**Kick-off: 100 W AC servo motor with absolute encoder**

Builders of small robots and placement machines need a compact motor for a single axis, driven without a reducer from a servo amplifier in a cabinet. We make motor components on our own lines and will build 60,000 a year. This is a mid-priced catalogue product: cost counts, but not ahead of life or accuracy.

**Duty**
- 100 W at 3000 rpm: 0.32 N m continuous, 0.95 N m peak, with short runs to 4500 rpm.
- Rotating inertia at most 0.035 kg cm², for fast indexing.
- 88 N across the shaft tip and 59 N along it together, for 15,000 h at 3000 rpm.
- Air at 40 °C. Winding within class B, 130 °C.
- IP55, except at the shaft opening and the plug.

**Amplifier**
- Three phases at 105 V, 0.9 A continuous and 2.6 A peak. It handles overload and stopping, so no brake is needed.
- Position absolute within a turn to 17 bits, over RS-422 on a 5 V supply. Turns stay counted on the amplifier's 3.6 V battery when the 5 V is off.
- Power and earth leads end in M4 rings; the encoder lead ends in a nine-way Mini Universal MATE-N-LOK plug. Both are about 0.3 m long.

**Machine interface**
- 40 mm square flange, pilot 30 h7 and 2.5 mm high, two M4 screws on a 46 mm circle in opposite corners.
- Plain shaft, 8 h6, reaching 25 mm beyond the mounting face.
- The M4 screws are tightened from behind, past the complete motor.

**Limits, loose leads excluded from the sizes**
- 110 mm behind the mounting face and 48 mm across.
- Cable exits no more than 40 mm above the shaft axis.
- 600 g with leads and plug.

Processes and suppliers are open.

The designer's answer:

## What the duty asks

The rated point is 0.32 N m × 314 rad/s = 100 W. At 0.9 A the motor must give 0.36 N m per ampere.

The shaft load hangs 28.4 mm in front of the front bearing's middle, and the bearings stand 53.5 mm apart. The front one carries 88 × 81.9 / 53.5 = 135 N and the rear one 47 N. One bearing must also take the 59 N along the shaft.

The M4 screws limit the body more than the 48 mm envelope does. Each sits 16.3 mm from the axis in both directions, and a key must run past everything behind it. So behind the flange two opposite corners are hollowed along the whole motor, and the long frame screws use the other two.

## Rotor, core and encoder choices

| Choice | Option | Result |
|---|---|---|
| Rotor | **18 mm, 31.5 mm core** | about 0.031 kg cm² |
| | 22 mm, 21 mm core, same torque | about 0.043 kg cm²: too much |
| | 15 mm, 45 mm core, using all 110 mm | about 80 g more, near 610 g: too heavy |
| Core | **chain of teeth, opened flat to wind** | 58 % bare copper in the coil's section |
| | closed ring, needle-wound | the needle needs a lane in a gap of 2.7 mm at the tooth necks; at a typical 40 % copper, loss rises from 17 to 24 W |
| Housing | **resin moulded round the core** | housing, heat path and seal in one |
| | aluminium shell | still needs resin round the coils, and adds a part and a fitted bore |
| Encoder | **optical disc** | one count is 0.43 µm on a 9 mm track radius |
| | magnet and Hall chip | 17 steady bits are hard to hold beside the motor's own field |

## Torque from twelve teeth and ten poles

Each tooth carries 88 turns of 0.3 mm wire, of the 93 that its section holds. Four coils in series give 352 turns a phase. With about 1 T in the gap, torque is 1.5 × 0.93 × 352 × 1 T × 18.3 mm × 31.5 mm × 1.27 A = 0.36 N m, where 1.27 A is the crest of 0.9 A. At 2.6 A the iron begins to saturate. With a hot magnet I estimate that 85 turns would give 0.94 N m, 1 % short of the peak. 88 turns give 0.94 × 88 / 85 = 0.97 N m, less a little for saturation.

The magnet is one ring, 18 × 13.5 × 32 mm, leaving a 0.3 mm air gap. Ten poles and twelve teeth cog 60 times a turn, so the poles are skewed by one such step, 6°. The ring sits on a 13.3 mm shaft body in 0.1 mm of silicone, because the shaft grows with heat and the brittle ring does not. At peak torque the bond sees 143 N over 1337 mm², or 0.11 MPa.

## Getting 17 W out

Copper loss is 3 × 0.9² × 6.9 Ω = 17 W cold. The moulding compound must conduct 1 W/mK or more; a plain phenolic of 0.35 W/mK would put the winding near 151 °C. With the filled grade I expect 113 to 126 °C. At the front, about 2 mm of resin separates the deepest coil ends from the aluminium flange, which passes heat to the machine.

## Bearings, and which one locates

The rear 626 locates the shaft, 13 mm from the encoder disc. The front 6900 floats on a 20 N wave washer, with 0.5 mm free behind it, so its movement stays out of the disc's 0.3 mm gap.

With load and preload together, the rear bearing sees 79 N along and 47 N across, an equivalent of about 153 N. Life is (2600/153)³ million turns, about 27,000 h at 3000 rpm. A 696 on the same journal would last only about 10,000 h. The front bearing reaches (2700/135)³ million turns, about 44,000 h.

The shaft is weakest in the 7.7 mm grinding undercut beside the collar: 88 N × 22.7 mm / 44.8 mm³ = 45 MPa. The bending stress reverses with every turn, but even tripled for the sharp notch, 135 MPa stays under the roughly 280 MPa that C45 bears in rotating bending.

## Pieces and processes

At 60,000 a year, dies and moulds suit most pieces. Turning is kept for round pieces and fitted seats.

| Pieces | Material | Process and what it asks |
|---|---|---|
| Laminations | M270-35A, 0.35 mm | progressive die; joints lanced to 0.35 mm hinges |
| Slot liners | PET film | die-cut, folded; one for each tooth side, so none spans a joint |
| Tooth insulators, power outlet, encoder cover, cable clamp | PBT-GF30 V0 | injection moulding; draft |
| Stator frame | mineral-filled polyester moulding compound (BMC); bakelite stands for it in the program | transfer moulding on a mandrel, then faced and bored in one chucking |
| Front flange, rear bracket | aluminium A380 | die casting, turned seats; 1.5° outside draft |
| Rotor shaft | steel C45 | turned, ground between centres; wheel undercuts |
| Encoder frame | PPS-GF40 | injection moulding |
| Bearing retainer | steel DC01 | stamping, zinc-plated |
| Disc hub; earth post | aluminium 6061-T6; brass C360 | turning |
| Gasket, two bushes | NBR | rubber moulding |
| Connection and encoder boards | FR4 | etched boards |
| Plug shells; labels | PA6 V0; PET | injection moulding; die-cutting |

Bearings, ring magnet, optics, screws, spring, connectors and cable are bought.

## Leads, earth and sealing

A ring-shaped board behind the coils joins them in star and takes four leads, which rise through a resin-filled outlet and a rubber bush. The earth lead reaches the core and rear bracket through a brass post. It reaches the flange through both frame screws, whose serrated washers bite into bare metal.

Sealant closes both frame faces. The encoder cover has a gasket squeezed by a fifth, O-rings at its screws and a bush round the cable. At the shaft there is only a 0.4 mm gap round the collar.

## Assembly and service

1. Weld the core stack, open it, insulate and wind it, then close and weld it. Solder on board, post and leads, and mould the frame.
2. Set the rear bearing and its retainer in the bracket, and fit the bracket.
3. Run the rotor in from the front between centres, and press it into the rear bearing.
4. Add the flange with shim and spring, and draw everything together with two M3 × 55 screws.
5. Fit the encoder frame, lamp and hub. Centre the disc on the running shaft, gauge it, pick the board's shims and fit the board.
6. Plug in the encoder lead and close the cover.

Two screws free the cover. A loop in the cable cores lets it come away far enough to reach the board plug. The moulded winding cannot be repaired.

## Check against the brief

| Target | Verdict |
|---|---|
| 0.32 N m at 3000 rpm | to be tested; 0.36 N m calculated |
| 0.95 N m peak | to be tested; 0.97 N m estimated hot, less a little for saturation |
| 4500 rpm | to be tested; at the calculated 0.36 N m for 0.9 A, back-EMF is 0.4/√3 × 471 = 109 V, so the amplifier must weaken the field. Ask the buyer whether it can; if not, the coils need fewer turns, at the cost of peak torque |
| Inertia 0.035 kg cm² | met, about 0.031 |
| 15,000 h under shaft loads | rolling fatigue met by calculation, about 27,000 h at the rear bearing; grease life at the bearings' running temperature isn't shown and must be worked out |
| Winding 130 °C | to be tested; 113 to 126 °C estimated |
| IP55 | to be tested |
| 17 bits, turn count, RS-422 | to be tested, once the board has its processor, line driver, regulator and supercapacitor, which aren't in the model yet |
| Flange, pilot, shaft, lead ends | met: 40 mm square, two 4.5 mm holes on 46 mm; 30 h7 × 2.5 mm; 8 h6 × 25 mm; M4 rings and nine-way plug, with a 295 mm sleeve and a 310 mm cable |
| M4 screws from behind | met; 3.06 mm from screw axis to cover, and a 3 mm key needs 1.73 mm. Heads go in from the side |
| 110 × 48 mm, 40 mm over axis | met: 96.5 × 42 mm, 35.7 mm |
| 600 g | met, 530 g |
| 60,000 a year, mid-priced | processes suit the volume; not costed, so pieces, tools and assembly time must be priced before release |

Weak spots that stay open:
- The encoder board may reach about 80 °C, close to the 85 °C limit of its planned supercapacitor. Work out the board's heat, or choose a part rated higher.
- The motor has no thermal switch and relies on the amplifier. Its overload curve must be checked against the winding's 130 °C, or a switch added.
- The open shaft gap does not suit oil or spray at the front. If the buyer expects either, it needs a shaft seal.
- The disc gap needs gauging and shims on every motor, which the costing must include.

design.py (build123d, millimetres) builds the pieces and their assembly, and ends with product, the parts list, where each made piece names the folder of its shop programs. Its other words: bodies: what moves as one, the first standing still; joins: how the copies of a body hold; joints: a tree, each at 0 in the pose drawn; flexible: thin and springy; cables: drawn only; order: each copy with the way it comes from, and how far; show: about six seconds of the product at work; stands: false if it is held, hung or bolted down; mounted: what a wall, door or bench holds; part_of: the larger machine; carries: the load of its use; yearly: how many are made in a year; spec: the ratings, loads, sizes and flows of such a product; drives: what moves each axis; tolerances: datums, sizes and fits that matter, by piece. Part 1 of 3:

FILE: design.py
"""AC servo motor, 100 W, 40 mm flange, with a 17-bit optical absolute encoder."""

import math

from build123d import *


# Pieces on the motor's axis have their z along it, toward the encoder, and their y upward.
# A name that ends in _AT is a station: the distance behind the mounting face.
AXIS_HEIGHT = 21
ON_BASE = (Align.CENTER, Align.CENTER, Align.MIN)
DRAFT = 0.5  # mouldings
CAST_DRAFT = 1.5  # die castings, outside
CORE_DRAFT = 3  # die castings, inside
CAST_FILLET = 0.6
LEAD_IN = 0.3

# Front flange; the mounting face is the 40 mm servo flange: pilot 30 h7, two M4 on a 46 mm circle
FLANGE_SIDE = 40
FLANGE_T = 5
FLANGE_CORNER = 2
PILOT_D = 30
PILOT_H = 2.5
MOUNT_CIRCLE = 46
MOUNT_HOLE = 4.5
MOUNT_OFFSET = MOUNT_CIRCLE / 2 * math.cos(math.radians(45))
TIE_CIRCLE = 45  # the two long frame screws
SHAFT_HOLE = 10.4
REGISTER_D = 26  # spigots of flange and rear bracket
FLANGE_SPIGOT_H = 1.8
FRONT_SEAT_AT = -1  # floor of the front bearing's seat, deep enough for the bearing to float clear of the stator frame

# Bearings and preload
FRONT_BORE, FRONT_OD, FRONT_W = 10, 22, 6  # 6900
REAR_BORE, REAR_OD, REAR_W = 6, 19, 6  # 626: over 20000 hours under the rated loads across and along at once
FRONT_RACE, REAR_RACE = 13.8, 10.2  # over the inner rings
RACE_GAP = 0.25
SEAT_PLAY = 0.02  # the front bearing floats
SHIM_ID, SHIM_OD, SHIM_T = 16, 21.8, 0.2  # picked from 0.1 to 0.5 to set the preload
WAVE_ID, WAVE_OD, WAVE_T, WAVE_H = 17.8, 21.6, 0.3, 1.2
WAVE_PRESS = 0.35  # the washer is drawn free, this much higher than it sits: 20 N
FRONT_BEARING_AT = FRONT_SEAT_AT + SHIM_T + WAVE_H

# Stator frame
FRAME_AT = FLANGE_T
FRAME_LEN = 45.5
FRAME_SIDE = 40.2  # at its rear end
FRAME_CORNER = 1.4
RELIEF = 12.4  # from the axis to the walls of the two relieved corners
RELIEF_EDGE = 1.2
REGISTER_PLAY, REGISTER_EDGE = 0.02, 0.2
FRONT_REGISTER_H, REAR_REGISTER_H = 1.9, 1.6
TIE_HOLE = 3.4

# Core: a chain of twelve teeth on thin hinges, stamped shut, opened flat for winding, then shut again and welded
TEETH = 12
TOOTH_PITCH = 360 / TEETH
SHEETS, END_SHEETS, SHEET_T = 90, 4, 0.35  # only the end sheets have peg holes, which would choke the yoke
CORE_AT = 11.4
CORE_LEN = SHEETS * SHEET_T
CORE_OD, CORE_BORE = 39, 18.6
CORE_FLATS, CORE_RELIEF_R = 36.8, 5.5
TOOTH_W = 2.7
TOOTH_NECK, TOOTH_ROOT = 10.2, 16.1  # from the axis
SHOE_ANGLE, SLOT_MOUTH, SLOT_CORNER = 55, 1.3, 0.3
HINGE_T, HINGE_HOLE, LANCE_W = 0.35, 0.7, 0.01  # each joint is lanced from the slot to a hole that leaves a bridge
SEAM_ANGLE, SEAM_GROOVE_D = 110, 2  # the one joint that is cut right through ends in the groove for the closing weld
WELD_GROOVE_D, WELD_GROOVE_R, WELD_GROOVE_ANGLE = 1, 19.1, 75
PEG_D, PEG_H, PEG_GRIP, PEG_PLAY = 1.2, 1.2, 0.06, 0.2  # one peg grips, the other keeps the insulator from turning
YOKE_PEG_R, TOOTH_PEG_R = 16.3, 11.5

# Winding: four coils of 88 turns in series to a phase, 6.9 ohm; ordered layers of the wire have 93 places in a coil's section
LINER_T, LINER_LAP = 0.125, 1.2  # the liners lap over the insulators at both ends
YOKE_LEAF, LEAF_GAP = 2, 0.3  # a liner's short leaf, and the gap from its edge to the long one's
COIL_IN, COIL_OUT = TOOTH_NECK + 0.1, TOOTH_ROOT - LINER_T
COIL_GAP = 0.3  # between neighbours, for the leaves of their two liners
SADDLE_H, SADDLE_EDGE = 1.6, 0.4
INSULATOR_H = 4.3
RESIN_REACH = 2.2  # from the core's front to the resin that grips the coils' ends
INNER_WALL_T, INNER_WALL_H = 0.8, 3
OUTER_WALL_T, OUTER_WALL_W = 1.6, 7
NOTCH_W, NOTCH_H = 4.2, 1  # in the outer wall, round the terminal pins
TERMINAL_D, TERMINAL_PITCH, TERMINAL_GRIP, TERMINAL_SUNK, TERMINAL_PROUD = 0.6, 2.4, 0.005, 1.8, 0.4
TERMINAL_R = TOOTH_ROOT + OUTER_WALL_T / 2
WIRE_OD = 0.33  # over the enamel

# Connection board and earth
LINK_AT = CORE_AT + CORE_LEN + INSULATOR_H
LINK_T, LINK_ID, LINK_OD = 0.8, 20, 36.4
LINK_TAB_W, LINK_TAB_TOP, LINK_CORNER = 15.2, 23.4, 1
LINK_EAR_D = 5.4
COIL_HOLE, LEAD_HOLE = 0.8, 1.1
LEAD_D, LEAD_PITCH, LEAD_PAD_HEIGHT = 2.3, 3.8, 21.3
LEAD_AT = LINK_AT - LEAD_D / 2  # at their pads; from there the leads lean to the middle of the outlet
EARTH_R, EARTH_ANGLE = 18.2, 120
EARTH_D, EARTH_PROUD, EARTH_THREAD = 4.2, 2.9, 3.9
EARTH_PIN_D, EARTH_PIN_TIP, EARTH_SHEETS, EARTH_HOLE = 1.28, 1, 6, 1.5  # knurled where it is pressed into the core
TOOTHED_OD, TOOTHED_ID, TOOTHED_T = 5.5, 2.7, 0.4
SERRATED_OD, SERRATED_ID, SERRATED_T = 5.5, 3.2, 0.45  # under the frame screws

# Power outlet
OUTLET_FOOT = 19.3  # over the axis
TOE_W, TOE_H = 18, OUTLET_FOOT - CORE_FLATS / 2
PAD_LEN, PAD_W, PAD_H, PAD_DRAFT, PAD_CORNER = 11, 23.6, 2.9, 3, 0.6
OUTLET_AT = FRAME_AT + FRAME_LEN - PAD_LEN / 2
OUTLET_LEN, OUTLET_W, OUTLET_H, OUTLET_CORNER = 10, 18.6, 16.4, 0.8
OUTLET_EDGE = 0.4
WELL_LEN, WELL_W = 7.2, 15.8
POWER_BUSH_LEN, POWER_BUSH_W, POWER_BUSH_H, POWER_BUSH_SUNK = 7.8, 16.4, 7, 0.3
WINDOW_W, WINDOW_H, WINDOW_PITCH, WINDOW_SILL = 2.7, 1.2, 5.8, 10.7
OUTLET_LEDGE = OUTLET_H - POWER_BUSH_H - POWER_BUSH_SUNK
BARB = 0.6

# Rear bracket
BRACKET_AT = FRAME_AT + FRAME_LEN
BRACKET_T = 8  # the cover hides the last 2
BRACKET_SIDE, BRACKET_CORNER, BRACKET_RELIEF = 39.9, 2.2, 12.2
BRACKET_RIM, BRACKET_WEB, POCKET_CORNER = 2.5, 3, 1.1
BRACKET_SPIGOT_H = 1.5
BRACKET_BOSS_D, BRACKET_BOSS_H = 27.4, 1.2  # centres the encoder frame
BRACKET_LIP_D = 16
HEAD_BORE_D, HEAD_BORE_H, EARTH_HEAD_H = 5.9, 3.2, 2.7
EARTH_BORE_D = 4.6
BEARING_PROUD = 0.15  # so that the retainer clamps the narrowest outer ring
BRACKET_BACK_AT = BRACKET_AT + BRACKET_T
RETAINER_AT = BRACKET_BACK_AT + BRACKET_BOSS_H + BEARING_PROUD
REAR_BEARING_AT = RETAINER_AT - REAR_W
RETAINER_OD, RETAINER_ID, RETAINER_T, RETAINER_SCREW_R = 27.2, 16, 1, 11.4
RETAINER_FLATS = 26  # a rounded hexagon, which clears the heads of the encoder frame's screws whichever way it is laid in
RETAINER_CORNER = (RETAINER_FLATS - RETAINER_OD * math.cos(math.radians(30))) / 2 / (1 - math.cos(math.radians(30)))
RETAINER_SCREW_D, RETAINER_SCREW_LEN, RETAINER_HOLE, RETAINER_THREAD = 2, 6, 2.3, 5.6  # M2
SMALL_SCREW_D, SMALL_SCREW_LEN, SMALL_HOLE = 2.5, 6, 2.8  # M2.5
BIG_SCREW_D, TIE_SCREW_LEN, COVER_SCREW_LEN = 3, 55, 40  # M3

# Shaft and rotor; the shaft end is 8 h6 x 25
SHAFT_D, SHAFT_OUT, SHAFT_CHAMFER = 8, 25, 0.4
CENTRE_D, CENTRE_PILOT_D, CENTRE_DEPTH = 4.8, 2, 5  # 60 degree centre hole
COLLAR_D, COLLAR_AT = 9.6, -2.3
JOURNAL_AT, JOURNAL_LEAD, JOURNAL_GRIP = -0.1, 0.15, 0.005  # both journals grip their inner rings
UNDERCUT_W, UNDERCUT_H = 1, 0.15  # where the grinding wheel runs out
SHOULDER_D, NECK_D, NECK_AT = 12.4, 8.4, 51.5
STUB_D, STUB_AT, STUB_END_AT, STUB_THREAD = 5, RETAINER_AT - 0.5, 69, 5
# One ring magnet, an air gap of 0.3: ten poles to twelve teeth cog 60 times a turn, and are magnetised with a skew of one such pitch
MAGNET_OD, MAGNET_ID, MAGNET_LEN, MAGNET_EDGE = 18, 13.5, 32, 0.3
MAGNET_AT = CORE_AT + (CORE_LEN - MAGNET_LEN) / 2
MAGNET_STOP_D, MAGNET_STOP_W = 15.5, 1.5
GLUE_LINE = 0.03
MAGNET_BOND = 0.1  # an elastic layer, as the shaft grows with heat and the brittle ring does not
ROTOR_BODY_D = MAGNET_ID - 2 * MAGNET_BOND

# Encoder
DISC_AT, DISC_OD, DISC_ID, DISC_T, TRACK_R = 73, 22, 9, 1, 9
HUB_D, HUB_FLANGE_D, HUB_FLANGE_T, HUB_WEB, HUB_HEAD_BORE = 8.4, 12.8, 1, 2.2, 5.4
HUB_BORE_END_AT = STUB_END_AT + 0.5
HUB_SCREW_AT = HUB_BORE_END_AT + HUB_WEB
GAP_SHIM_OD, GAP_SHIM_ID, GAP_SHIM_T = 5, 2.5, 0.3  # under the board, picked from 0.1 to 0.5 to set the gap between disc and mask
HUB_AT = RETAINER_AT
MASK_GAP, MASK_SIDE, MASK_T = 0.3, 3.6, 0.6
DETECTOR_SIDE, DETECTOR_H = 4, 1.4
BOARD_AT = DISC_AT + DISC_T + MASK_GAP + MASK_T + DETECTOR_H
BOARD_D, BOARD_T, BOARD_HOLE = 33, 1.2, 2.7  # the holes leave room to set the detector on the tracks
MOUNT_ID, MOUNT_OD = BRACKET_BOSS_D + 0.2, 31  # the encoder frame
DECK_H, DECK_T, DECK_HOLE = 6.5, 1.5, 9.6
EAR_R, EAR_D, EAR_T = 16, 5.3, 2
FINGER_X, FINGER_W, FINGER_EDGE = 6.5, 2, 0.6  # four fingers reach as far as the ears, and with them hold the gasket in place
POST_R, POST_D, POSTS, POST_HOLE_H = 13.8, 5, 3, 9
TAPPING_D, TAPPING_LEN, TAPPING_PILOT = 2.2, 9.5, 1.9
LAMP_AT, LAMP_D, LAMP_H = 66.5, 4.7, 5
LAMP_HOLDER_D, LAMP_HOLDER_H, LAMP_SLOT = 7.2, 6, 3.6
LAMP_LEG, LAMP_LEG_PITCH, LAMP_LEG_R, LAMP_HOLE = 0.5, 2.54, 14.6, 0.7
LAMP_SOCKET_H, LAMP_SOCKET_GRIP, LAMP_SOCKET_MOUTH, LAMP_SOCKET_TAIL = 4.2, 3, 1.5, 2.4
WAYS, WAY_PITCH, WIRE_D = 8, 1.25, 0.9  # JST GH
SOCKET_Y, SOCKET_W, SOCKET_D, SOCKET_H = 7.2, 13.25, 4.25, 4.05
LEAD_PLUG_W, LEAD_PLUG_D, LEAD_PLUG_H, SOCKET_FLOOR = 11.25, 2.6, 5.2, 1
KEY_W, KEY_H, CATCH_W, CATCH_H, CATCH_PROUD, CATCH_TOP = 4, 0.4, 2, 0.8, 0.35, 2.2

# Encoder cover
COVER_AT, COVER_LEN = 56.5, 38.5
COVER_SIDE, COVER_CORNER, COVER_RELIEF, COVER_EDGE, COVER_DRAFT = 42, 3, 13.2, 2, 1
COVER_BACK_EDGE = 1.2
COVER_WALL, SKIRT_WALL = 2, 1
GASKET_SIDE, GASKET_W, GASKET_T, GASKET_EDGE, GASKET_ROOM = 39.6, 1.1, 1.25, 0.35, 1
STOP_RIB_T, STOP_RIB_Y, STOP_RIB_IN, STOP_RIB_OUT = 1.5, 7.8, 15.6, 18.4  # two of them stand beside the screws
COVER_SCREW_X, COVER_SCREW_Y = 16.5, 10.7
RECESS_W, RECESS_H = 7.8, 2.6
RECESS_WALL, RECESS_FLOOR = 1.5, 2.5
WASHER_OD, WASHER_ID, WASHER_T = 7, 3.2, 0.5
LOCK_OD, LOCK_ID, LOCK_T = 5.6, 3.1, 1
SEAL_ID, SEAL_CORD, SEAL_SEAT_D, SEAL_SEAT_H = 3, 1, 4.6, 1.25  # O-rings on the screws' plain shanks
HOOD_AT, HOOD_TOP_AT, HOOD_TOP = 79, 81.8, 28.6  # the raised cable outlet
HOOD_W, HOOD_TOP_W, HOOD_CORNER, HOOD_EDGE, HOOD_BLEND = 24, 23, 2, 0.8, 1
CABLE_D, CABLE_AT = 7.2, 89.4
NECK_OD, NECK_PROUD = 8.4, 0.3  # the bush round the cable
POCKET_AT, POCKET_W, POCKET_FLOOR, POCKET_ROOF = 83, 10.6, 20.4, 26.9
FLOOR_SLOT_W, FLOOR_SLOT_FOOT = 9.2, 17.9
NUB_D, NUB_Y, NUB_LEN = 2, 25, 1.8
DIMPLE_D, DIMPLE_AT, DIMPLE_H = 1.6, 83.7, 0.2
BUSH_SQUEEZE, BUSH_BORE = 0.5, 6.7
CLAMP_T, CLAMP_FOOT = 1.5, 17
CLAMP_SCREW_X, CLAMP_SCREW_Y, CLAMP_HOLE_H = 8.4, 23.4, 13
SUNK_HEAD_D, CLAMP_HOLE = 3.8, 2.4

# Encoder plug, Mini Universal MATE-N-LOK, 3 x 3; x runs from the cable to the pins, y along the screws
SHELL_LEN, SHELL_W, SHELL_NECK_LEN, SHELL_SLOPE_LEN = 19, 19, 8, 5
SHELL_NECK_H, SHELL_H, SHELL_EDGE, SHELL_BLEND = 5.8, 9, 0.5, 2
SHELL_WALL, SHELL_LIP, SHELL_GRIP_D = 1.4, 1.5, 6.7
SHELL_MOUTH, MOUTH_DRAFT = 14.8, 3
SHELL_SCREW_X, SHELL_SCREW_Z, SHELL_SCREW_D, SHELL_SCREW_LEN = 4, 6.2, 2, 10
SHELL_HOLE, SHELL_HEAD_BORE, SHELL_HEAD_H, NUT_D, NUT_T = 2.3, 4.5, 2, 4.8, 1.6
NUT_SEAT_D = 4.7  # the nut's knurl bites into it
THUMB_LEN, THUMB_W, THUMB_H = 2.6, 12, 0.6
HOUSING_X, HOUSING_LEN, HOUSING_SIDE = 16, 13.5, 14
LUG_LEN, LUG_H = 1.4, 0.9
BACK_STOP_T, BACK_STOP_GAP, BACK_STOP_PLAY = 1.4, 11.6, 0.1  # two ribs behind the housing and its lugs
PIN_PITCH, SILO_SIDE, SILO_LEN, SILO_BORE = 4.14, 3.7, 10.5, 2.4
CONTACT_X, CONTACT_LEN = 20, 19
LATCH_X, LATCH_LEN, LATCH_W, LATCH_T, LATCH_LIFT = 23, 14, 4, 1.2, 2
PLUG = Pos(69.6, -49.8, 10.2) * Rot(0, 0, -25) * Rot(0, -13, 0) * Rot(-14, 0, 0)

# Ring terminals for M4, and their marker tubes
RING_OD, RING_HOLE, RING_T, RING_X = 8, 4.3, 0.8, 11
BARREL_D, BARREL_LEN, RING_BLEND = 3.4, 5, 3
MARKER_D, MARKER_LEN, MARKER_GRIP = 4.3, 18.5, 0.04
MARKER_PITCH = 4.85
BUNDLE_END = Pos(86, -110.4, 5.5) * Rot(0, 0, 6) * Rot(28, 0, 0)  # where the leads leave their sleeve
LEADS = {  # colour; place round the bundle at the motor; at the far end: side, layer, bare length before the marker, roll of the ring
    "earth": ("#3fa84a", 0, -1, -1, 4, 180),
    "U": ("#c8202c", -90, -1, 1, 4.5, 180),
    "W": ("#161616", 90, 1, -1, 5, 0),
    "V": ("#e8e8e8", 180, 1, 1, 5.5, 0),
}
TERMINALS = {name: BUNDLE_END * Pos(bare + MARKER_LEN - BARREL_LEN, side * MARKER_PITCH / 2, layer * MARKER_PITCH / 2) * Rot(roll, 0, 0)
             for name, (_, _, side, layer, bare, roll) in LEADS.items()}

# Labels, blank
LABEL_T, LABEL_CORNER = 0.1, 0.5
SIDE_LABEL_LEN, SIDE_LABEL_H, SIDE_LABEL_AT, SIDE_LABEL_UP = 27, 9.5, 20.5, 11.3
ROUND_LABEL_D, ROUND_LABEL_AT, ROUND_LABEL_Y = 7, 10.4, -2
PLATE_LEN, PLATE_H, PLATE_AT = 36, 22, 27.5

SLEEVE_D, SLEEVE_BORE, BUNDLE_R, BUNDLE_TWIST = 7.5, 6.3, 1.7, -107
SLEEVE_WAY = [(32, 3, 66), (7.5, 2.5, 67), (-16.5, 1, 62), (-37, -7.5, 51.5), (-50.5, -21.5, 37.5), (-54.5, -41.5, 24), (-46.5, -62.5, 14),
              (-30.5, -79.5, 8), (-9.5, -92, 5), (13.5, -100.5, 4), (37.5, -106, 4), (61.5, -109, 4.5), BUNDLE_END.position]
CABLE_BORE, CORES_R = 4.2, 1.3  # inside the shield
CABLE_WAY = [(80, 3.5, 65.5), (63, 10, 72.5), (45, 16.5, 75), (26, 22, 75.5), (7, 24.5, 73.5), (-12, 22, 69), (-27, 15.5, 58.5),
             (-34.5, 7, 43), (-32, -3.5, 26.5), (-22, -15, 15), (-6.5, -25, 8), (11.5, -32.5, 5), (30, -38, 4.3), (48.5, -43.5, 5.8)]
JACKET_END = Vector(CABLE_AT, 0, AXIS_HEIGHT + FLOOR_SLOT_FOOT)
# The cores lie in a loop behind the board, so that the cover comes off far enough to reach their plug
LOOP_AT = 89.5
LOOP_WAY = [(LOOP_AT, y, z) for y, z in ((-4, 30), (-9.5, 21), (-7.5, 12), (-1, 10), (3, 15.5), (1.5, 22))]


def polar(radius, angle):
    return radius * math.cos(math.radians(angle)), radius * math.sin(math.radians(angle))


def slope(angle):
    return math.tan(math.radians(angle))


MOUNT_SPOTS = [polar(MOUNT_CIRCLE / 2, a) for a in (45, 225)]
TIE_SPOTS = [polar(TIE_CIRCLE / 2, a) for a in (135, 315)]
COVER_SPOTS = [(-COVER_SCREW_X, COVER_SCREW_Y), (COVER_SCREW_X, -COVER_SCREW_Y)]
RETAINER_SPOTS = [polar(RETAINER_SCREW_R, a) for a in (30, 150, 270)]
EAR_SPOTS = [(EAR_R, 0), (-EAR_R, 0)]
POST_SPOTS = [polar(POST_R, 90 + k * 360 / POSTS) for k in range(POSTS)]
CLAMP_SPOTS = [(CLAMP_SCREW_X, CLAMP_SCREW_Y), (-CLAMP_SCREW_X, CLAMP_SCREW_Y)]
EARTH_SPOT = polar(EARTH_R, EARTH_ANGLE)
LAMP_SPOT = (0, -TRACK_R)
LAMP_LEG_SPOTS = [(side * LAMP_LEG_PITCH / 2, -LAMP_LEG_R) for side in (1, -1)]
TOOTH_ANGLES = [TOOTH_PITCH * (k + 0.5) for k in range(TEETH)]
HINGE_ANGLES = [TOOTH_PITCH * k for k in range(TEETH) if TOOTH_PITCH * k != EARTH_ANGLE]
PEG_SPOTS = [polar(r, a) for r in (YOKE_PEG_R, TOOTH_PEG_R) for a in TOOTH_ANGLES]
GROOVE_SPOTS = [polar(WELD_GROOVE_R, WELD_GROOVE_ANGLE + 90 * k) for k in range(4)]
TERMINAL_PAIR = [(TERMINAL_R, side * TERMINAL_PITCH / 2) for side in (-1, 1)]
TERMINAL_SPOTS = [tuple(Vector(p).rotate(Axis.Z, a))[:2] for a in TOOTH_ANGLES for p in TERMINAL_PAIR]
LEAD_PLACES = {name: (k - 1.5) * LEAD_PITCH for k, name in enumerate(TERMINALS)}
LEAD_RISE = [(LEAD_PAD_HEIGHT - LEAD_D / 2, LEAD_AT), (OUTLET_FOOT + OUTLET_LEDGE, OUTLET_AT)]  # height and station, in the resin
PIN_SPOTS = [((k % 3 - 1) * PIN_PITCH, (k // 3 - 1) * PIN_PITCH) for k in range(9)]
WIRED_PINS = [1, 2, 3, 4, 5, 7, 8, 9]  # request pair, battery, data pair, 5 V, ground, shield
CORE_COLOURS = ["blue", "white", "orange", "yellow", "brown", "red", "black", "green"]


def body_outline(side, corner, relief, edge):
    """The motor's section: a square with two corners hollowed round the mounting screws."""
    with BuildSketch() as outline:
        Rectangle(side, side)
        with Locations([(way * (relief + side / 2),) * 2 for way in (1, -1)]):
            RectangleRounded(side, side, MOUNT_OFFSET - relief, mode=Mode.SUBTRACT)
        rim = [v for v in outline.vertices() if max(abs(v.X), abs(v.Y)) > side / 2 - 0.01]
        fillet([v for v in rim if v.X * v.Y < 0], corner)
        rim = [v for v in outline.vertices() if max(abs(v.X), abs(v.Y)) > side / 2 - 0.01]
        fillet([v for v in rim if v.X * v.Y > 0], edge)
    return outline.sketch


def turned(*corners):
    """A half section of (diameter, z) corners, ready to revolve about z."""
    with BuildSketch(Plane.XZ) as section:
        Polygon(*[(d / 2, z) for d, z in corners], align=None)
    return section.sketch


def tube(outer, inner, length):
    with BuildPart() as ring:
        with BuildSketch():
            Circle(outer / 2)
            Circle(inner / 2, mode=Mode.SUBTRACT)
        extrude(amount=length)
    return ring.part


def tapping_holes(spots, top, depth):
    """Moulded holes for tapping screws."""
    with BuildPart() as holes:
        with BuildSketch(Plane.XY.offset(top)):
            with Locations(spots):
                Circle(TAPPING_PILOT / 2)
        extrude(amount=-depth, taper=DRAFT)
    return holes.part


# ---------------------------------------------------------------- end brackets

def make_front_flange():
    seat_top = FLANGE_T + FLANGE_SPIGOT_H
    with BuildPart() as flange:
        with BuildSketch(Plane.XY.offset(FLANGE_T)):
            RectangleRounded(FLANGE_SIDE, FLANGE_SIDE, FLANGE_CORNER)
        extrude(amount=-FLANGE_T, taper=CAST_DRAFT)
        # pilot, and the spigot that centres the stator
        revolve(turned((0, -PILOT_H), (PILOT_D - 2 * LEAD_IN, -PILOT_H), (PILOT_D, LEAD_IN - PILOT_H), (PILOT_D, 0), (0, 0)), Axis.Z)
        revolve(turned((0, FLANGE_T), (REGISTER_D, FLANGE_T), (REGISTER_D, seat_top - LEAD_IN), (REGISTER_D - 2 * LEAD_IN, seat_top), (0, seat_top)), Axis.Z)
        # shaft hole, and the seat in which the front bearing slides
        seat = FRONT_OD + SEAT_PLAY
        revolve(turned((0, -PILOT_H), (SHAFT_HOLE, -PILOT_H), (SHAFT_HOLE, FRONT_SEAT_AT), (seat, FRONT_SEAT_AT), (seat, seat_top - LEAD_IN),
                       (seat + 2 * LEAD_IN, seat_top), (0, seat_top)), Axis.Z, mode=Mode.SUBTRACT)
        with Locations(MOUNT_SPOTS):
            Hole(MOUNT_HOLE / 2)
        with Locations([Pos(*p) * Rot(180, 0, 0) for p in TIE_SPOTS]):
            CounterSinkHole(BIG_SCREW_D / 2, BIG_SCREW_D / 2 + LEAD_IN, counter_sink_angle=90)
    return flange.part


def bracket_pockets():
    """Three pockets that core the bracket out between its rim, its hub and its screw bosses."""
    with BuildSketch() as pockets:
        Rectangle(BRACKET_SIDE - 2 * BRACKET_RIM, BRACKET_SIDE - 2 * BRACKET_RIM)
        with Locations(MOUNT_SPOTS):
            Circle(MOUNT_OFFSET - BRACKET_RELIEF + BRACKET_RIM, mode=Mode.SUBTRACT)
        Circle(REGISTER_D / 2 + 1.2, mode=Mode.SUBTRACT)
        with Locations(*TIE_SPOTS, EARTH_SPOT):
            Circle(HEAD_BORE_D / 2 + 1.3, mode=Mode.SUBTRACT)
        with Locations(*COVER_SPOTS, *EAR_SPOTS):
            Circle(BIG_SCREW_D, mode=Mode.SUBTRACT)
        offset(amount=-POCKET_CORNER)
        offset(amount=POCKET_CORNER)
    return pockets.sketch


def pocket_cores():
    with BuildPart() as cores:
        extrude(bracket_pockets(), BRACKET_T - BRACKET_WEB, taper=CORE_DRAFT)
        fillet(cores.edges().group_by(Axis.Z)[-1], CAST_FILLET)
    return cores.part


def make_rear_bracket():
    boss_top = BRACKET_T + BRACKET_BOSS_H
    floor = REAR_BEARING_AT - BRACKET_AT
    with BuildPart() as bracket:
        extrude(body_outline(BRACKET_SIDE, BRACKET_CORNER, BRACKET_RELIEF, RELIEF_EDGE), BRACKET_T, taper=CAST_DRAFT)
        add(pocket_cores(), mode=Mode.SUBTRACT)
        # spigot for the stator, boss for the encoder frame
        revolve(turned((0, -BRACKET_SPIGOT_H), (REGISTER_D - 2 * LEAD_IN, -BRACKET_SPIGOT_H), (REGISTER_D, LEAD_IN - BRACKET_SPIGOT_H), (REGISTER_D, 0), (0, 0)), Axis.Z)
        revolve(turned((0, BRACKET_T), (BRACKET_BOSS_D, BRACKET_T), (BRACKET_BOSS_D, boss_top - LEAD_IN), (BRACKET_BOSS_D - 2 * LEAD_IN, boss_top), (0, boss_top)), Axis.Z)
        # seat of the locating bearing
        revolve(turned((0, -BRACKET_SPIGOT_H), (BRACKET_LIP_D, -BRACKET_SPIGOT_H), (BRACKET_LIP_D, floor), (REAR_OD, floor), (REAR_OD, boss_top - LEAD_IN),
                       (REAR_OD + 2 * LEAD_IN, boss_top), (0, boss_top)), Axis.Z, mode=Mode.SUBTRACT)
        with Locations(Plane.XY.offset(BRACKET_T)):
            with Locations(TIE_SPOTS):
                CounterBoreHole(TIE_HOLE / 2, HEAD_BORE_D / 2, HEAD_BORE_H)
            with Locations(EARTH_SPOT):
                CounterBoreHole(SMALL_HOLE / 2, HEAD_BORE_D / 2, EARTH_HEAD_H)
            with Locations(COVER_SPOTS):
                Hole(BIG_SCREW_D / 2)
            with Locations(EAR_SPOTS):
                Hole(SMALL_SCREW_D / 2)
        with Locations([(*p, boss_top) for p in RETAINER_SPOTS]):
            Hole(RETAINER_SCREW_D / 2, RETAINER_THREAD)
        with Locations(EARTH_SPOT):  # takes the earth post, which clocks the bracket
            Cylinder(EARTH_BORE_D / 2, EARTH_PROUD, align=ON_BASE, mode=Mode.SUBTRACT)
    return bracket.part


def make_bearing_retainer():
    with BuildPart() as retainer:
        with BuildSketch():
            hexagon = RegularPolygon(RETAINER_FLATS / 2, 6, major_radius=False, rotation=30)
            fillet(hexagon.vertices(), RETAINER_CORNER)
            Circle(RETAINER_ID / 2, mode=Mode.SUBTRACT)
            with Locations(RETAINER_SPOTS):
                Circle(RETAINER_HOLE / 2, mode=Mode.SUBTRACT)
        extrude(amount=RETAINER_T)
    return retainer.part


# ---------------------------------------------------------------- stator

def core_outline():
    with BuildSketch() as outline:
        Circle(CORE_OD / 2)
        Rectangle(CORE_FLATS, CORE_FLATS, mode=Mode.INTERSECT)
        with Locations(MOUNT_SPOTS):
            Circle(CORE_RELIEF_R, mode=Mode.SUBTRACT)
    return outline.sketch


def beside_tooth(along, aside):
    """A point of the slot that lies on the x axis, measured along and aside from the tooth above it."""
    return tuple(Vector(along, -aside).rotate(Axis.Z, TOOTH_PITCH / 2))[:2]


def on_shoe(y):
    """The point of the shoe's sloping back that lies y above the middle of that slot."""
    x, neck = beside_tooth(TOOTH_NECK, TOOTH_W / 2)
    return x - (neck - y) / slope(SHOE_ANGLE + TOOTH_PITCH / 2), y


VALLEY_R = TOOTH_ROOT / math.cos(math.radians(TOOTH_PITCH / 2))
ROOT_CORNER, NECK_CORNER, SHOE_TIP = beside_tooth(TOOTH_ROOT, TOOTH_W / 2), beside_tooth(TOOTH_NECK, TOOTH_W / 2), on_shoe(SLOT_MOUTH / 2)


def both_sides(*corners):
    """Corners round a slot, from those of its upper side, which run from the valley inward."""
    return [*[(x, -y) for x, y in corners[::-1]], (VALLEY_R, 0), *corners]


SLOT_CORNERS = both_sides(ROOT_CORNER, NECK_CORNER, SHOE_TIP, (CORE_BORE / 2 - 1, SLOT_MOUTH / 2))
LEAF_Y = COIL_GAP / 2 - LINER_T
LINER_CORNERS = [(VALLEY_R - YOKE_LEAF, LEAF_Y), (VALLEY_R - LEAF_Y * slope(TOOTH_PITCH / 2), LEAF_Y), ROOT_CORNER, NECK_CORNER, on_shoe(LEAF_Y), (VALLEY_R - YOKE_LEAF - LEAF_GAP, LEAF_Y)]
LINER_BACK = ((VALLEY_R + ROOT_CORNER[0]) / 2, ROOT_CORNER[1] / 2)  # the middle of the face that lies against the yoke
HINGE_SPOTS = [polar((CORE_OD if a % 90 else CORE_FLATS) / 2 - HINGE_T - HINGE_HOLE / 2, a) for a in HINGE_ANGLES]
SEAM_SPOT = polar(WELD_GROOVE_R, SEAM_ANGLE)
# Each joint: the slot's valley, and the hole that it is lanced to, with its diameter
LANCES = [*[(polar(VALLEY_R, a), hole, HINGE_HOLE) for a, hole in zip(HINGE_ANGLES, HINGE_SPOTS)], (polar(VALLEY_R, EARTH_ANGLE), SEAM_SPOT, SEAM_GROOVE_D)]


def make_lamination():
    # A lance takes no metal away, and is drawn as a hair line
    with BuildSketch() as slot:
        Polygon(*SLOT_CORNERS, align=None)
        fillet(slot.vertices().sort_by(Axis.X)[-3:-1], SLOT_CORNER)
    with BuildPart() as sheet:
        with BuildSketch():
            add(core_outline())
            Circle(CORE_BORE / 2, mode=Mode.SUBTRACT)
            with PolarLocations(0, TEETH):
                add(slot.sketch, mode=Mode.SUBTRACT)
            for spots, d in ((HINGE_SPOTS, HINGE_HOLE), (GROOVE_SPOTS, WELD_GROOVE_D), ([SEAM_SPOT], SEAM_GROOVE_D), ([EARTH_SPOT], PEG_D)):
                with Locations(spots):
                    Circle(d / 2, mode=Mode.SUBTRACT)
            for start, end, _ in LANCES:
                SlotCenterPoint((Vector(start) + Vector(end)) / 2, Vector(end) + (Vector(end) - Vector(start)) / 10, LANCE_W, mode=Mode.SUBTRACT)
        extrude(amount=SHEET_T)
    return sheet.part


def make_end_lamination():
    with BuildPart() as sheet:
        add(make_lamination())
        with Locations(PEG_SPOTS):
            Hole(PEG_D / 2)
    return sheet.part


def make_slot_liner():
    """It lines one side of a tooth, and so spans no joint of the core; its two leaves stand open for winding, and then fold over the coil. z = 0 is the core's front."""
    with BuildPart() as liner:
        with BuildSketch(Plane.XY.offset(-LINER_LAP)):
            with BuildLine():
                FilletPolyline(*LINER_CORNERS, radius=SLOT_CORNER)
                offset(amount=LINER_T, side=Side.LEFT)
            make_face()
        extrude(amount=CORE_LEN + 2 * LINER_LAP)
    return liner.part


def make_tooth_insulator():
    """It carries the tooth's outline on beyond the core, for the liners to lap over."""
    inner = TOOTH_NECK - INNER_WALL_T
    along, aside = tuple(Vector(SHOE_TIP).rotate(Axis.Z, -TOOTH_PITCH / 2))[:2]
    shoe = [(TOOTH_NECK, -TOOTH_W / 2), (along, aside), (inner, aside)]
    with BuildPart() as insulator:
        # the saddle that the wire is wound over
        with BuildSketch(Plane.YZ.offset(inner + INNER_WALL_T / 2)) as saddle:
            Rectangle(TOOTH_W, SADDLE_H, align=(Align.CENTER, Align.MIN))
            fillet(saddle.vertices().group_by(Axis.Y)[-1], SADDLE_EDGE)
        extrude(amount=TERMINAL_R - inner - INNER_WALL_T / 2)
        # the two walls that keep the coil on it
        with BuildSketch():
            Polygon(*shoe[::-1], *[(x, -y) for x, y in shoe], align=None)
        extrude(amount=INNER_WALL_H, taper=DRAFT)
        with BuildSketch():
            with Locations((TERMINAL_R, 0)):
                Rectangle(OUTER_WALL_T, OUTER_WALL_W)
        extrude(amount=INSULATOR_H, taper=DRAFT)
        # the notch in which the wire's ends are wrapped round the terminal pins
        with Locations((TERMINAL_R, 0, INSULATOR_H - NOTCH_H)):
            Box(2 * OUTER_WALL_T, NOTCH_W, NOTCH_H, align=ON_BASE, mode=Mode.SUBTRACT)
        with Locations([(*p, INSULATOR_H - NOTCH_H) for p in TERMINAL_PAIR]):
            Hole((TERMINAL_D - TERMINAL_GRIP) / 2, TERMINAL_SUNK)
        for radius, d in ((YOKE_PEG_R, PEG_D + PEG_GRIP), (TOOTH_PEG_R, PEG_D - PEG_PLAY)):
            with Locations((radius, 0)):
                Cylinder(d / 2, PEG_H, align=(Align.CENTER, Align.CENTER, Align.MAX))
        chamfer(insulator.edges().group_by(Axis.Z)[0], LEAD_IN / 2)
    return insulator.part


def make_terminal_pin():
    """z = 0 is the floor of the insulator's notch."""
    # Its shank only just fills the hole, which would split if it were tight; it holds by a knurl that is drawn smooth
    with BuildPart() as pin:
        with Locations((0, 0, -TERMINAL_SUNK)):
            Cylinder(TERMINAL_D / 2, TERMINAL_SUNK + NOTCH_H + LINK_T + TERMINAL_PROUD, align=ON_BASE)
        chamfer(pin.edges().filter_by(GeomType.CIRCLE), LEAD_IN / 2)
    return pin.part


def make_stator_coil():
    """88 turns of 0.3 mm enamelled wire, thicker toward the yoke; z = 0 is the middle of the core."""
    width, window = TOOTH_W + 2 * LINER_T, CORE_LEN + 2 * SADDLE_H
    build = COIL_OUT * slope(TOOTH_PITCH / 2) - (COIL_GAP / math.cos(math.radians(TOOTH_PITCH / 2)) + width) / 2
    with BuildPart() as coil:
        with BuildSketch(Plane.YZ.offset(COIL_OUT)):
            RectangleRounded(width + 2 * build, window + 2 * build, SADDLE_EDGE + build)
        extrude(amount=COIL_IN - COIL_OUT, taper=TOOTH_PITCH / 2)
        with BuildSketch(Plane.YZ.offset(COIL_IN)):
            RectangleRounded(width, window, SADDLE_EDGE)
        extrude(amount=COIL_OUT - COIL_IN, mode=Mode.SUBTRACT)
        # start and finish, each wrapped twice round its terminal pin
        with BuildSketch(Plane.XY.offset(CORE_LEN / 2 + INSULATOR_H - NOTCH_H)):
            with Locations(TERMINAL_PAIR):
                Circle(TERMINAL_D / 2 + WIRE_OD)
                Rectangle(OUTER_WALL_T, WIRE_OD, align=(Align.MAX, Align.CENTER))
                Circle(TERMINAL_D / 2, mode=Mode.SUBTRACT)
        extrude(amount=2 * WIRE_OD)
    return coil.part


def link_outline():
    with BuildSketch() as outline:
        Circle(LINK_OD / 2)
        Rectangle(LINK_TAB_W, LINK_TAB_TOP, align=(Align.CENTER, Align.MIN))
        with Locations(EARTH_SPOT):
            Circle(LINK_EAR_D / 2)
        fillet([v for v in outline.vertices() if v.Y > LINK_ID / 2], LINK_CORNER)
    return outline.sketch


def make_connection_board():
    with BuildPart() as board:
        with BuildSketch():
            add(link_outline())
            Circle(LINK_ID / 2, mode=Mode.SUBTRACT)
            with Locations(TERMINAL_SPOTS):
                Circle(COIL_HOLE / 2, mode=Mode.SUBTRACT)
            with Locations([(x, LEAD_PAD_HEIGHT) for x in LEAD_PLACES.values()]):
                Circle(LEAD_HOLE / 2, mode=Mode.SUBTRACT)
            with Locations(EARTH_SPOT):
                Circle(EARTH_HOLE / 2, mode=Mode.SUBTRACT)
        extrude(amount=LINK_T)
    return board.part


EARTH_POST_AT = LINK_AT + LINK_T
EARTH_POST_H = BRACKET_AT + EARTH_PROUD - EARTH_POST_AT
EARTH_PIN_LEN = LINK_T + INSULATOR_H + EARTH_SHEETS * SHEET_T


def make_earth_post():
    """Its pin passes through the board into the core; its body is knurled for the resin. z = 0 lies on the board."""
    # Both knurls are drawn smooth
    with BuildPart() as post:
        revolve(turned((0, -EARTH_PIN_LEN), (EARTH_PIN_TIP, -EARTH_PIN_LEN), (EARTH_PIN_D, LEAD_IN - EARTH_PIN_LEN), (EARTH_PIN_D, 0), (EARTH_D, 0),
                       (EARTH_D, EARTH_POST_H - LEAD_IN), (EARTH_D - 2 * LEAD_IN, EARTH_POST_H), (0, EARTH_POST_H)), Axis.Z)
        with Locations((0, 0, EARTH_POST_H)):
            Hole(SMALL_SCREW_D / 2, EARTH_THREAD)
    return post.part


def outlet_pad():
    with BuildPart() as pad:
        with BuildSketch():
            RectangleRounded(PAD_LEN, PAD_W, PAD_CORNER)
        extrude(amount=PAD_H, taper=PAD_DRAFT)
        fillet(pad.edges().group_by(Axis.Z)[-1], OUTLET_EDGE / 2)
    return pad.part


def make_power_outlet():
    with BuildPart() as outlet:
        add(outlet_pad())
        with BuildSketch(Plane.XY.offset(PAD_H)):
            RectangleRounded(OUTLET_LEN, OUTLET_W, OUTLET_CORNER)
        extrude(amount=OUTLET_H - PAD_H, taper=DRAFT)
        fillet(outlet.edges().group_by(Axis.Z)[-1], OUTLET_EDGE)
        # the toe that stands on the core while the resin is moulded
        with BuildSketch():
            with Locations((-PAD_LEN / 2, 0)):
                Rectangle((PAD_LEN - WELL_LEN) / 2, TOE_W, align=(Align.MIN, Align.CENTER))
        extrude(amount=-TOE_H)
        # the well over the connection board's tab
        with BuildSketch():
            RectangleRounded(WELL_LEN, WELL_W, PAD_CORNER / 2)
        extrude(amount=OUTLET_LEDGE, taper=DRAFT, mode=Mode.SUBTRACT)
        # the seat of the bush, and the windows that its barbs catch in
        with BuildSketch(Plane.XY.offset(OUTLET_H)):
            RectangleRounded(POWER_BUSH_LEN, POWER_BUSH_W, PAD_CORNER)
        extrude(amount=OUTLET_LEDGE - OUTLET_H, taper=DRAFT, mode=Mode.SUBTRACT)
        with BuildSketch(Plane.YZ):
            with Locations((0, WINDOW_SILL + WINDOW_H / 2)):
                with GridLocations(WINDOW_PITCH, 0, 3, 1):
                    Rectangle(WINDOW_W, WINDOW_H)
        extrude(amount=-OUTLET_LEN, mode=Mode.SUBTRACT)
    return outlet.part


def make_power_bush():
    """z = 0 is the ledge in the outlet."""
    catch = WINDOW_SILL + WINDOW_H - OUTLET_LEDGE
    face = -POWER_BUSH_LEN / 2
    with BuildPart() as bush:
        with BuildSketch(Plane.XY.offset(POWER_BUSH_H)):
            RectangleRounded(POWER_BUSH_LEN, POWER_BUSH_W, PAD_CORNER)
        extrude(amount=-POWER_BUSH_H, taper=DRAFT)
        for k in (-1, 0, 1):
            with BuildSketch(Plane.XZ.offset(k * WINDOW_PITCH)):
                Polygon((face + 0.2, catch), (face - BARB, catch), (face - BARB, catch - 0.4), (face + 0.2, catch - WINDOW_H), align=None)
            extrude(amount=WINDOW_W / 2 - 0.1, both=True)
        with Locations([(0, y) for y in LEAD_PLACES.values()]):
            Hole(LEAD_D / 2)
    return bush.part


def upright(y):
    """A sketch plane in the frame, on the outlet's axis at height y; the sketch's y runs along the motor."""
    return Plane(origin=(0, y, OUTLET_AT - FRAME_AT), x_dir=(-1, 0, 0), z_dir=(0, 1, 0))


def outlet_well():
    """The inside of the power outlet under its bush, in the frame's coordinates."""
    with BuildPart() as well:
        with BuildSketch(upright(OUTLET_FOOT)):
            RectangleRounded(WELL_W, WELL_LEN, PAD_CORNER / 2)
        extrude(amount=OUTLET_LEDGE, taper=DRAFT)
    return well.part


def wound_core():
    """The room that the wound core, its board, leads, earth post and outlet take in the resin; z = 0 is the frame's front."""
    core, well = CORE_AT - FRAME_AT, outlet_well()
    coil_end = make_stator_coil().split(Plane.XY.offset(-CORE_LEN / 2), Keep.BOTTOM)
    with BuildPart() as room:
        with BuildSketch(Plane.XY.offset(OUTLET_AT - FRAME_AT - PAD_LEN / 2)):
            with Locations((0, OUTLET_FOOT)):
                Trapezoid(PAD_W, PAD_H, 90 - PAD_DRAFT, align=(Align.CENTER, Align.MIN))
        extrude(amount=PAD_LEN)
        add(well, mode=Mode.SUBTRACT)
        with BuildSketch(Plane.XY.offset(OUTLET_AT - FRAME_AT - PAD_LEN / 2)):
            Rectangle(TOE_W, OUTLET_FOOT, align=(Align.CENTER, Align.MIN))
        extrude(amount=(PAD_LEN - WELL_LEN) / 2)
        extrude(Pos(0, 0, core) * core_outline(), CORE_LEN)
        # winding, insulators and terminal pins; at the front the coils' ends stand out into the resin, which leads their heat to the flange
        with BuildSketch(Plane.XY.offset(core - RESIN_REACH)):
            RegularPolygon(TOOTH_ROOT, TEETH, major_radius=False)
        extrude(amount=RESIN_REACH + CORE_LEN + INSULATOR_H)
        with BuildSketch(Plane.XY.offset(core - INNER_WALL_H)):
            RegularPolygon(COIL_IN, TEETH, major_radius=False)
        extrude(amount=INNER_WALL_H)
        with BuildSketch(Plane.XY.offset(core - INSULATOR_H)):
            with PolarLocations(COIL_OUT, TEETH, TOOTH_PITCH / 2):
                Rectangle(OUTER_WALL_T + LINER_T, OUTER_WALL_W, align=(Align.MIN, Align.CENTER))
        extrude(amount=CORE_LEN + 2 * INSULATOR_H)
        with Locations((0, 0, core + CORE_LEN / 2)):
            with PolarLocations(0, TEETH, TOOTH_PITCH / 2):
                add(coil_end)
        # board, solder joints, earth post and leads
        extrude(Pos(0, 0, LINK_AT - FRAME_AT) * link_outline(), LINK_T)
        with Locations([(*p, EARTH_POST_AT - FRAME_AT) for p in TERMINAL_SPOTS]):
            Cylinder(COIL_HOLE / 2, TERMINAL_PROUD, align=ON_BASE)
        with Locations((*EARTH_SPOT, core + CORE_LEN)):
            Cylinder(EARTH_PIN_D / 2, INSULATOR_H, align=ON_BASE)
        with Locations((*EARTH_SPOT, EARTH_POST_AT - FRAME_AT)):
            Cylinder(EARTH_D / 2, EARTH_POST_H, align=ON_BASE)
        with Locations((0, OUTLET_FOOT, EARTH_POST_AT - FRAME_AT)):
            Box(WELL_W, LINK_TAB_TOP - OUTLET_FOOT, OUTLET_AT + WELL_LEN / 2 - EARTH_POST_AT, align=(Align.CENTER, Align.MIN, Align.MIN))
        for x in LEAD_PLACES.values():
            for y, station in LEAD_RISE:
                with BuildSketch(upright(y)):
                    with Locations((x, station - OUTLET_AT)):
                        Circle(LEAD_D / 2 + GLUE_LINE)
            loft()
    return room.part

def frame_moulding(stock=0):
    """The resin round the wound core, with stock on its front face, before its registers are bored."""
    well, room = outlet_well(), wound_core()
    with BuildPart() as frame:
        extrude(Pos(0, 0, FRAME_LEN) * body_outline(FRAME_SIDE, FRAME_CORNER, RELIEF, RELIEF_EDGE), -FRAME_LEN - stock, taper=DRAFT)
        add(well)  # it rises in the outlet up to the bush, and so holds the outlet and seals and grips the leads
        add(room, mode=Mode.SUBTRACT)
        # the mandrel fills the core's bore, and so centres it; beyond the core it widens, as the holes of the frame screws do
        for face, end in ((CORE_AT - FRAME_AT, -stock), (CORE_AT + CORE_LEN - FRAME_AT, FRAME_LEN)):
            with BuildSketch(Plane.XY.offset(face)):
                Circle(CORE_BORE / 2)
            extrude(amount=end - face, taper=-DRAFT, mode=Mode.SUBTRACT)
            with BuildSketch(Plane.XY.offset(FRAME_LEN / 2)):
                with Locations(TIE_SPOTS):
                    Circle(TIE_HOLE / 2)
            extrude(amount=end - FRAME_LEN / 2, taper=-DRAFT, mode=Mode.SUBTRACT)
    return frame.part


def make_stator_frame():
    # The resin in the slots, round the coils' rear ends and between the leads' solder joints is left out
    bore = REGISTER_D + REGISTER_PLAY
    with BuildPart() as frame:
        add(frame_moulding())
        for face, floor, lead in ((0, FRONT_REGISTER_H, REGISTER_EDGE), (FRAME_LEN, FRAME_LEN - REAR_REGISTER_H, FRAME_LEN - REGISTER_EDGE)):
            revolve(turned((0, face), (bore + 2 * REGISTER_EDGE, face), (bore, lead), (bore, floor), (0, floor)), Axis.Z, mode=Mode.SUBTRACT)
    return frame.part


# ---------------------------------------------------------------- rotor

# Each step of the shaft: diameter, and the station where it begins
SHAFT_STEPS = [(SHAFT_D, -SHAFT_OUT), (COLLAR_D, COLLAR_AT), (FRONT_BORE + JOURNAL_GRIP, JOURNAL_AT), (SHOULDER_D, FRONT_BEARING_AT + FRONT_W), (ROTOR_BODY_D, MAGNET_AT),
               (MAGNET_STOP_D, MAGNET_AT + MAGNET_LEN), (SHOULDER_D, MAGNET_AT + MAGNET_LEN + MAGNET_STOP_W), (NECK_D, NECK_AT), (REAR_BORE + JOURNAL_GRIP, REAR_BEARING_AT), (STUB_D, STUB_AT), (0, STUB_END_AT)]
UNDERCUTS = [(SHAFT_D, COLLAR_AT - UNDERCUT_W), (FRONT_BORE, FRONT_BEARING_AT + FRONT_W - UNDERCUT_W), (REAR_BORE, REAR_BEARING_AT), (STUB_D, STUB_AT)]


def make_shaft():
    """z = 0 lies in the mounting face."""
    cone = (CENTRE_D - CENTRE_PILOT_D) / 2 / slope(30)
    corners = [(0, CENTRE_DEPTH - SHAFT_OUT), (CENTRE_PILOT_D, CENTRE_DEPTH - SHAFT_OUT - CENTRE_PILOT_D / 2 / slope(59)), (CENTRE_PILOT_D, cone - SHAFT_OUT), (CENTRE_D, -SHAFT_OUT)]
    for (d, start), (_, end) in zip(SHAFT_STEPS, SHAFT_STEPS[1:]):
        corners += [(d, start), (d, end)]
    with BuildPart() as shaft:
        revolve(turned(*corners, (0, STUB_END_AT)), Axis.Z)
        for d, z, size in ((SHAFT_D, -SHAFT_OUT, SHAFT_CHAMFER), (FRONT_BORE, JOURNAL_AT, JOURNAL_LEAD), (REAR_BORE, STUB_AT, LEAD_IN), (STUB_D, STUB_END_AT, LEAD_IN)):
            chamfer([e for e in shaft.edges().filter_by(GeomType.CIRCLE) if abs(e.radius - d / 2) + abs(e.arc_center.Z - z) < 0.01], size)
        for d, z in UNDERCUTS:
            with Locations((0, 0, z)):
                add(tube(d + 0.1, d - 2 * UNDERCUT_H, UNDERCUT_W), mode=Mode.SUBTRACT)
        with Locations((0, 0, STUB_END_AT)):  # M2.5 for the disc hub
            CounterSinkHole(SMALL_SCREW_D / 2, SMALL_SCREW_D / 2 + LEAD_IN, STUB_THREAD, counter_sink_angle=60)
    return shaft.part


def make_rotor_magnet():
    with BuildPart() as magnet:
        add(tube(MAGNET_OD, MAGNET_ID, MAGNET_LEN))
        chamfer(magnet.edges().filter_by(GeomType.CIRCLE), MAGNET_EDGE)
    return magnet.part


def make_front_bearing_inner():
    return tube(FRONT_RACE, FRONT_BORE, FRONT_W)


def make_front_bearing_outer():
    return outer_ring(FRONT_OD, FRONT_RACE, FRONT_W)


def make_rear_bearing_inner():
    return tube(REAR_RACE, REAR_BORE, REAR_W)


def make_rear_bearing_outer():
    return outer_ring(REAR_OD, REAR_RACE, REAR_W)


def outer_ring(outer, race, width):
    with BuildPart() as ring:
        add(tube(outer, race + 2 * RACE_GAP, width))
        fillet(ring.edges().filter_by(GeomType.CIRCLE).sort_by(SortBy.RADIUS)[-2:], LEAD_IN)
    return ring.part


def make_shim():
    return tube(SHIM_OD, SHIM_ID, SHIM_T)


def make_wave_washer():
    wave = (WAVE_H + WAVE_PRESS - WAVE_T) / 2
    rims = [Edge.make_spline([(*polar(d / 2, a), wave + wave * math.cos(math.radians(3 * a))) for a in range(0, 360, 10)], periodic=True) for d in (WAVE_ID, WAVE_OD)]
    with BuildPart() as washer:
        extrude(Face.make_surface_from_curves(*rims), amount=WAVE_T, dir=(0, 0, 1))
    return washer.part


# ---------------------------------------------------------------- encoder

HUB_BORE = STUB_D + 0.02
HUB_SPIGOT_D = DISC_ID - 0.1  # the disc is centred under a microscope while the glue is wet


def make_disc_hub():
    """Its nose clamps the rear bearing's inner ring; z = 0 is that face."""
    disc, bore_end, seat = (at - HUB_AT for at in (DISC_AT, HUB_BORE_END_AT, HUB_SCREW_AT))
    with BuildPart() as hub:
        revolve(turned((HUB_BORE + 2 * LEAD_IN, 0), (HUB_D, 0), (HUB_D, disc - HUB_FLANGE_T), (HUB_FLANGE_D, disc - HUB_FLANGE_T), (HUB_FLANGE_D, disc),
                       (HUB_SPIGOT_D, disc), (HUB_SPIGOT_D, disc + DISC_T), (HUB_HEAD_BORE, disc + DISC_T), (HUB_HEAD_BORE, seat), (SMALL_HOLE, seat),
                       (SMALL_HOLE, bore_end), (HUB_BORE, bore_end), (HUB_BORE, LEAD_IN)), Axis.Z)
    return hub.part


def make_gap_shim():
    return tube(GAP_SHIM_OD, GAP_SHIM_ID, GAP_SHIM_T)


def make_code_disc():
    return tube(DISC_OD, DISC_ID, DISC_T)


def make_encoder_frame():
    post_top = BOARD_AT - GAP_SHIM_T - BRACKET_BACK_AT
    with BuildPart() as frame:
        with BuildSketch():
            Circle(MOUNT_OD / 2)
        extrude(amount=DECK_H, taper=DRAFT)
        # posts for the board
        with BuildSketch():
            with Locations(POST_SPOTS):
                Circle(POST_D / 2)
        extrude(amount=post_top, taper=DRAFT)
        # two ears, each in a window that lets the driver in
        with BuildSketch(Plane.XY.offset(EAR_T)):
            with Locations(EAR_SPOTS):
                Rectangle(EAR_D + 1, EAR_D + 0.4)
        extrude(amount=DECK_H, taper=-CORE_DRAFT, mode=Mode.SUBTRACT)
        with BuildSketch():
            SlotCenterToCenter(2 * EAR_R, EAR_D)
            with GridLocations(2 * FINGER_X, 0, 2, 1):
                Rectangle(FINGER_W, 2 * EAR_R + EAR_D)
        extrude(amount=EAR_T)
        chamfer([e for e in frame.edges().filter_by(Axis.X) if abs(e.center().Y) > EAR_R + EAR_D / 2 - 0.01 and e.center().Z > 0], FINGER_EDGE)
        with BuildSketch():
            Circle(MOUNT_ID / 2)
        extrude(amount=DECK_H - DECK_T, taper=DRAFT, mode=Mode.SUBTRACT)
        # the lamp's holder, with a slot for its legs
        with BuildSketch(Plane.XY.offset(DECK_H)):
            with Locations(LAMP_SPOT):
                Circle(LAMP_HOLDER_D / 2)
        extrude(amount=LAMP_HOLDER_H, taper=DRAFT)
        with BuildSketch(Plane.XY.offset(DECK_H)):
            with Locations((0, -TRACK_R - LAMP_SLOT / 2)):
                SlotCenterToCenter(LAMP_SLOT, LAMP_SLOT, rotation=90)
        extrude(amount=LAMP_HOLDER_H, taper=-DRAFT, mode=Mode.SUBTRACT)
        with BuildSketch(Plane.XY.offset(LAMP_AT - BRACKET_BACK_AT)):
            with Locations(LAMP_SPOT):
                Circle(LAMP_D / 2 + GLUE_LINE)
        extrude(amount=LAMP_HOLDER_H, taper=-DRAFT, mode=Mode.SUBTRACT)
        Hole(DECK_HOLE / 2)
        with Locations(EAR_SPOTS):
            Hole(SMALL_HOLE / 2)
        add(tapping_holes(POST_SPOTS, post_top, POST_HOLE_H), mode=Mode.SUBTRACT)
    return frame.part


def make_encoder_lamp():
    """Infrared diode with a collimating lens; its legs are formed to plug into the socket under the board."""
    out, drop, bend = TRACK_R - LAMP_LEG_R, -0.9, 0.7
    with BuildPart() as lamp:
        Cylinder(LAMP_D / 2, LAMP_H, align=ON_BASE)
        fillet(lamp.edges().sort_by(Axis.Z)[-1], 1.2)
        for x, _ in LAMP_LEG_SPOTS:
            with BuildLine():
                FilletPolyline((x, 0, 0), (x, 0, drop), (x, out, drop), (x, out, BOARD_AT - LAMP_SOCKET_H + LAMP_SOCKET_GRIP - LAMP_AT), radius=bend)
            with BuildSketch():
                with Locations((x, 0)):
                    Circle(LAMP_LEG / 2)
            sweep()
    return lamp.part


def make_lamp_socket():
    """z = 0 is the board's underside."""
    with BuildPart() as socket:
        Box(2 * LAMP_LEG_PITCH, LAMP_LEG_PITCH, LAMP_SOCKET_H, align=(Align.CENTER, Align.CENTER, Align.MAX))
        with GridLocations(LAMP_LEG_PITCH, 0, 2, 1):
            Cylinder(LAMP_LEG / 2, LAMP_SOCKET_TAIL, align=ON_BASE)
            with Locations(Pos(0, 0, -LAMP_SOCKET_H) * Rot(180, 0, 0)):
                CounterSinkHole(LAMP_LEG / 2, LAMP_SOCKET_MOUTH / 2, LAMP_SOCKET_GRIP + 0.6, counter_sink_angle=90)
    return socket.part


def make_encoder_mask():
    with BuildPart() as mask:
        Box(MASK_SIDE, MASK_SIDE, MASK_T, align=ON_BASE)
    return mask.part


def make_encoder_detector():
    with BuildPart() as detector:
        Box(DETECTOR_SIDE, DETECTOR_SIDE, DETECTOR_H, align=ON_BASE)
    return detector.part


def make_encoder_board():
    with BuildPart() as board:
        with BuildSketch():
            Circle(BOARD_D / 2)
            with Locations(POST_SPOTS):
                Circle(BOARD_HOLE / 2, mode=Mode.SUBTRACT)
            with Locations(LAMP_LEG_SPOTS):
                Circle(LAMP_HOLE / 2, mode=Mode.SUBTRACT)
        extrude(amount=BOARD_T)
    return board.part


def keyed_outline():
    with BuildSketch() as outline:
        Rectangle(LEAD_PLUG_W, LEAD_PLUG_D)
        with Locations((0, LEAD_PLUG_D / 2)):
            Rectangle(KEY_W, 2 * KEY_H)
    return outline.sketch


def make_board_socket():
    with BuildPart() as socket:
        Box(SOCKET_W, SOCKET_D, SOCKET_H, align=ON_BASE)
        extrude(Pos(0, 0, SOCKET_FLOOR) * keyed_outline(), SOCKET_H, mode=Mode.SUBTRACT)
        with Locations((0, 0, SOCKET_FLOOR + CATCH_TOP)):
            Box(CATCH_W + 0.2, SOCKET_D, CATCH_H, align=(Align.CENTER, Align.MIN, Align.MAX), mode=Mode.SUBTRACT)
    return socket.part


def make_board_plug():
    with BuildPart() as plug:
        extrude(keyed_outline(), LEAD_PLUG_H)
        key = LEAD_PLUG_D / 2 + KEY_H
        with BuildSketch(Plane.YZ):
            Polygon((key, CATCH_TOP - CATCH_H), (key + CATCH_PROUD, CATCH_TOP), (key, CATCH_TOP), align=None)
        extrude(amount=CATCH_W / 2, both=True)
        with Locations((0, 0, LEAD_PLUG_H)):
            with GridLocations(WAY_PITCH, 0, WAYS, 1):
                Hole(WIRE_D / 2 + 0.05, LEAD_PLUG_H / 2)
    return plug.part


# ---------------------------------------------------------------- cover

STOP_Z = BRACKET_BACK_AT - COVER_AT  # in the cover, whose z = 0 is its mouth
STEP_Z = STOP_Z + GASKET_ROOM
CABLE_Z, POCKET_Z = CABLE_AT - COVER_AT, POCKET_AT - COVER_AT
RECESS_AT = COVER_AT + COVER_LEN - RECESS_H
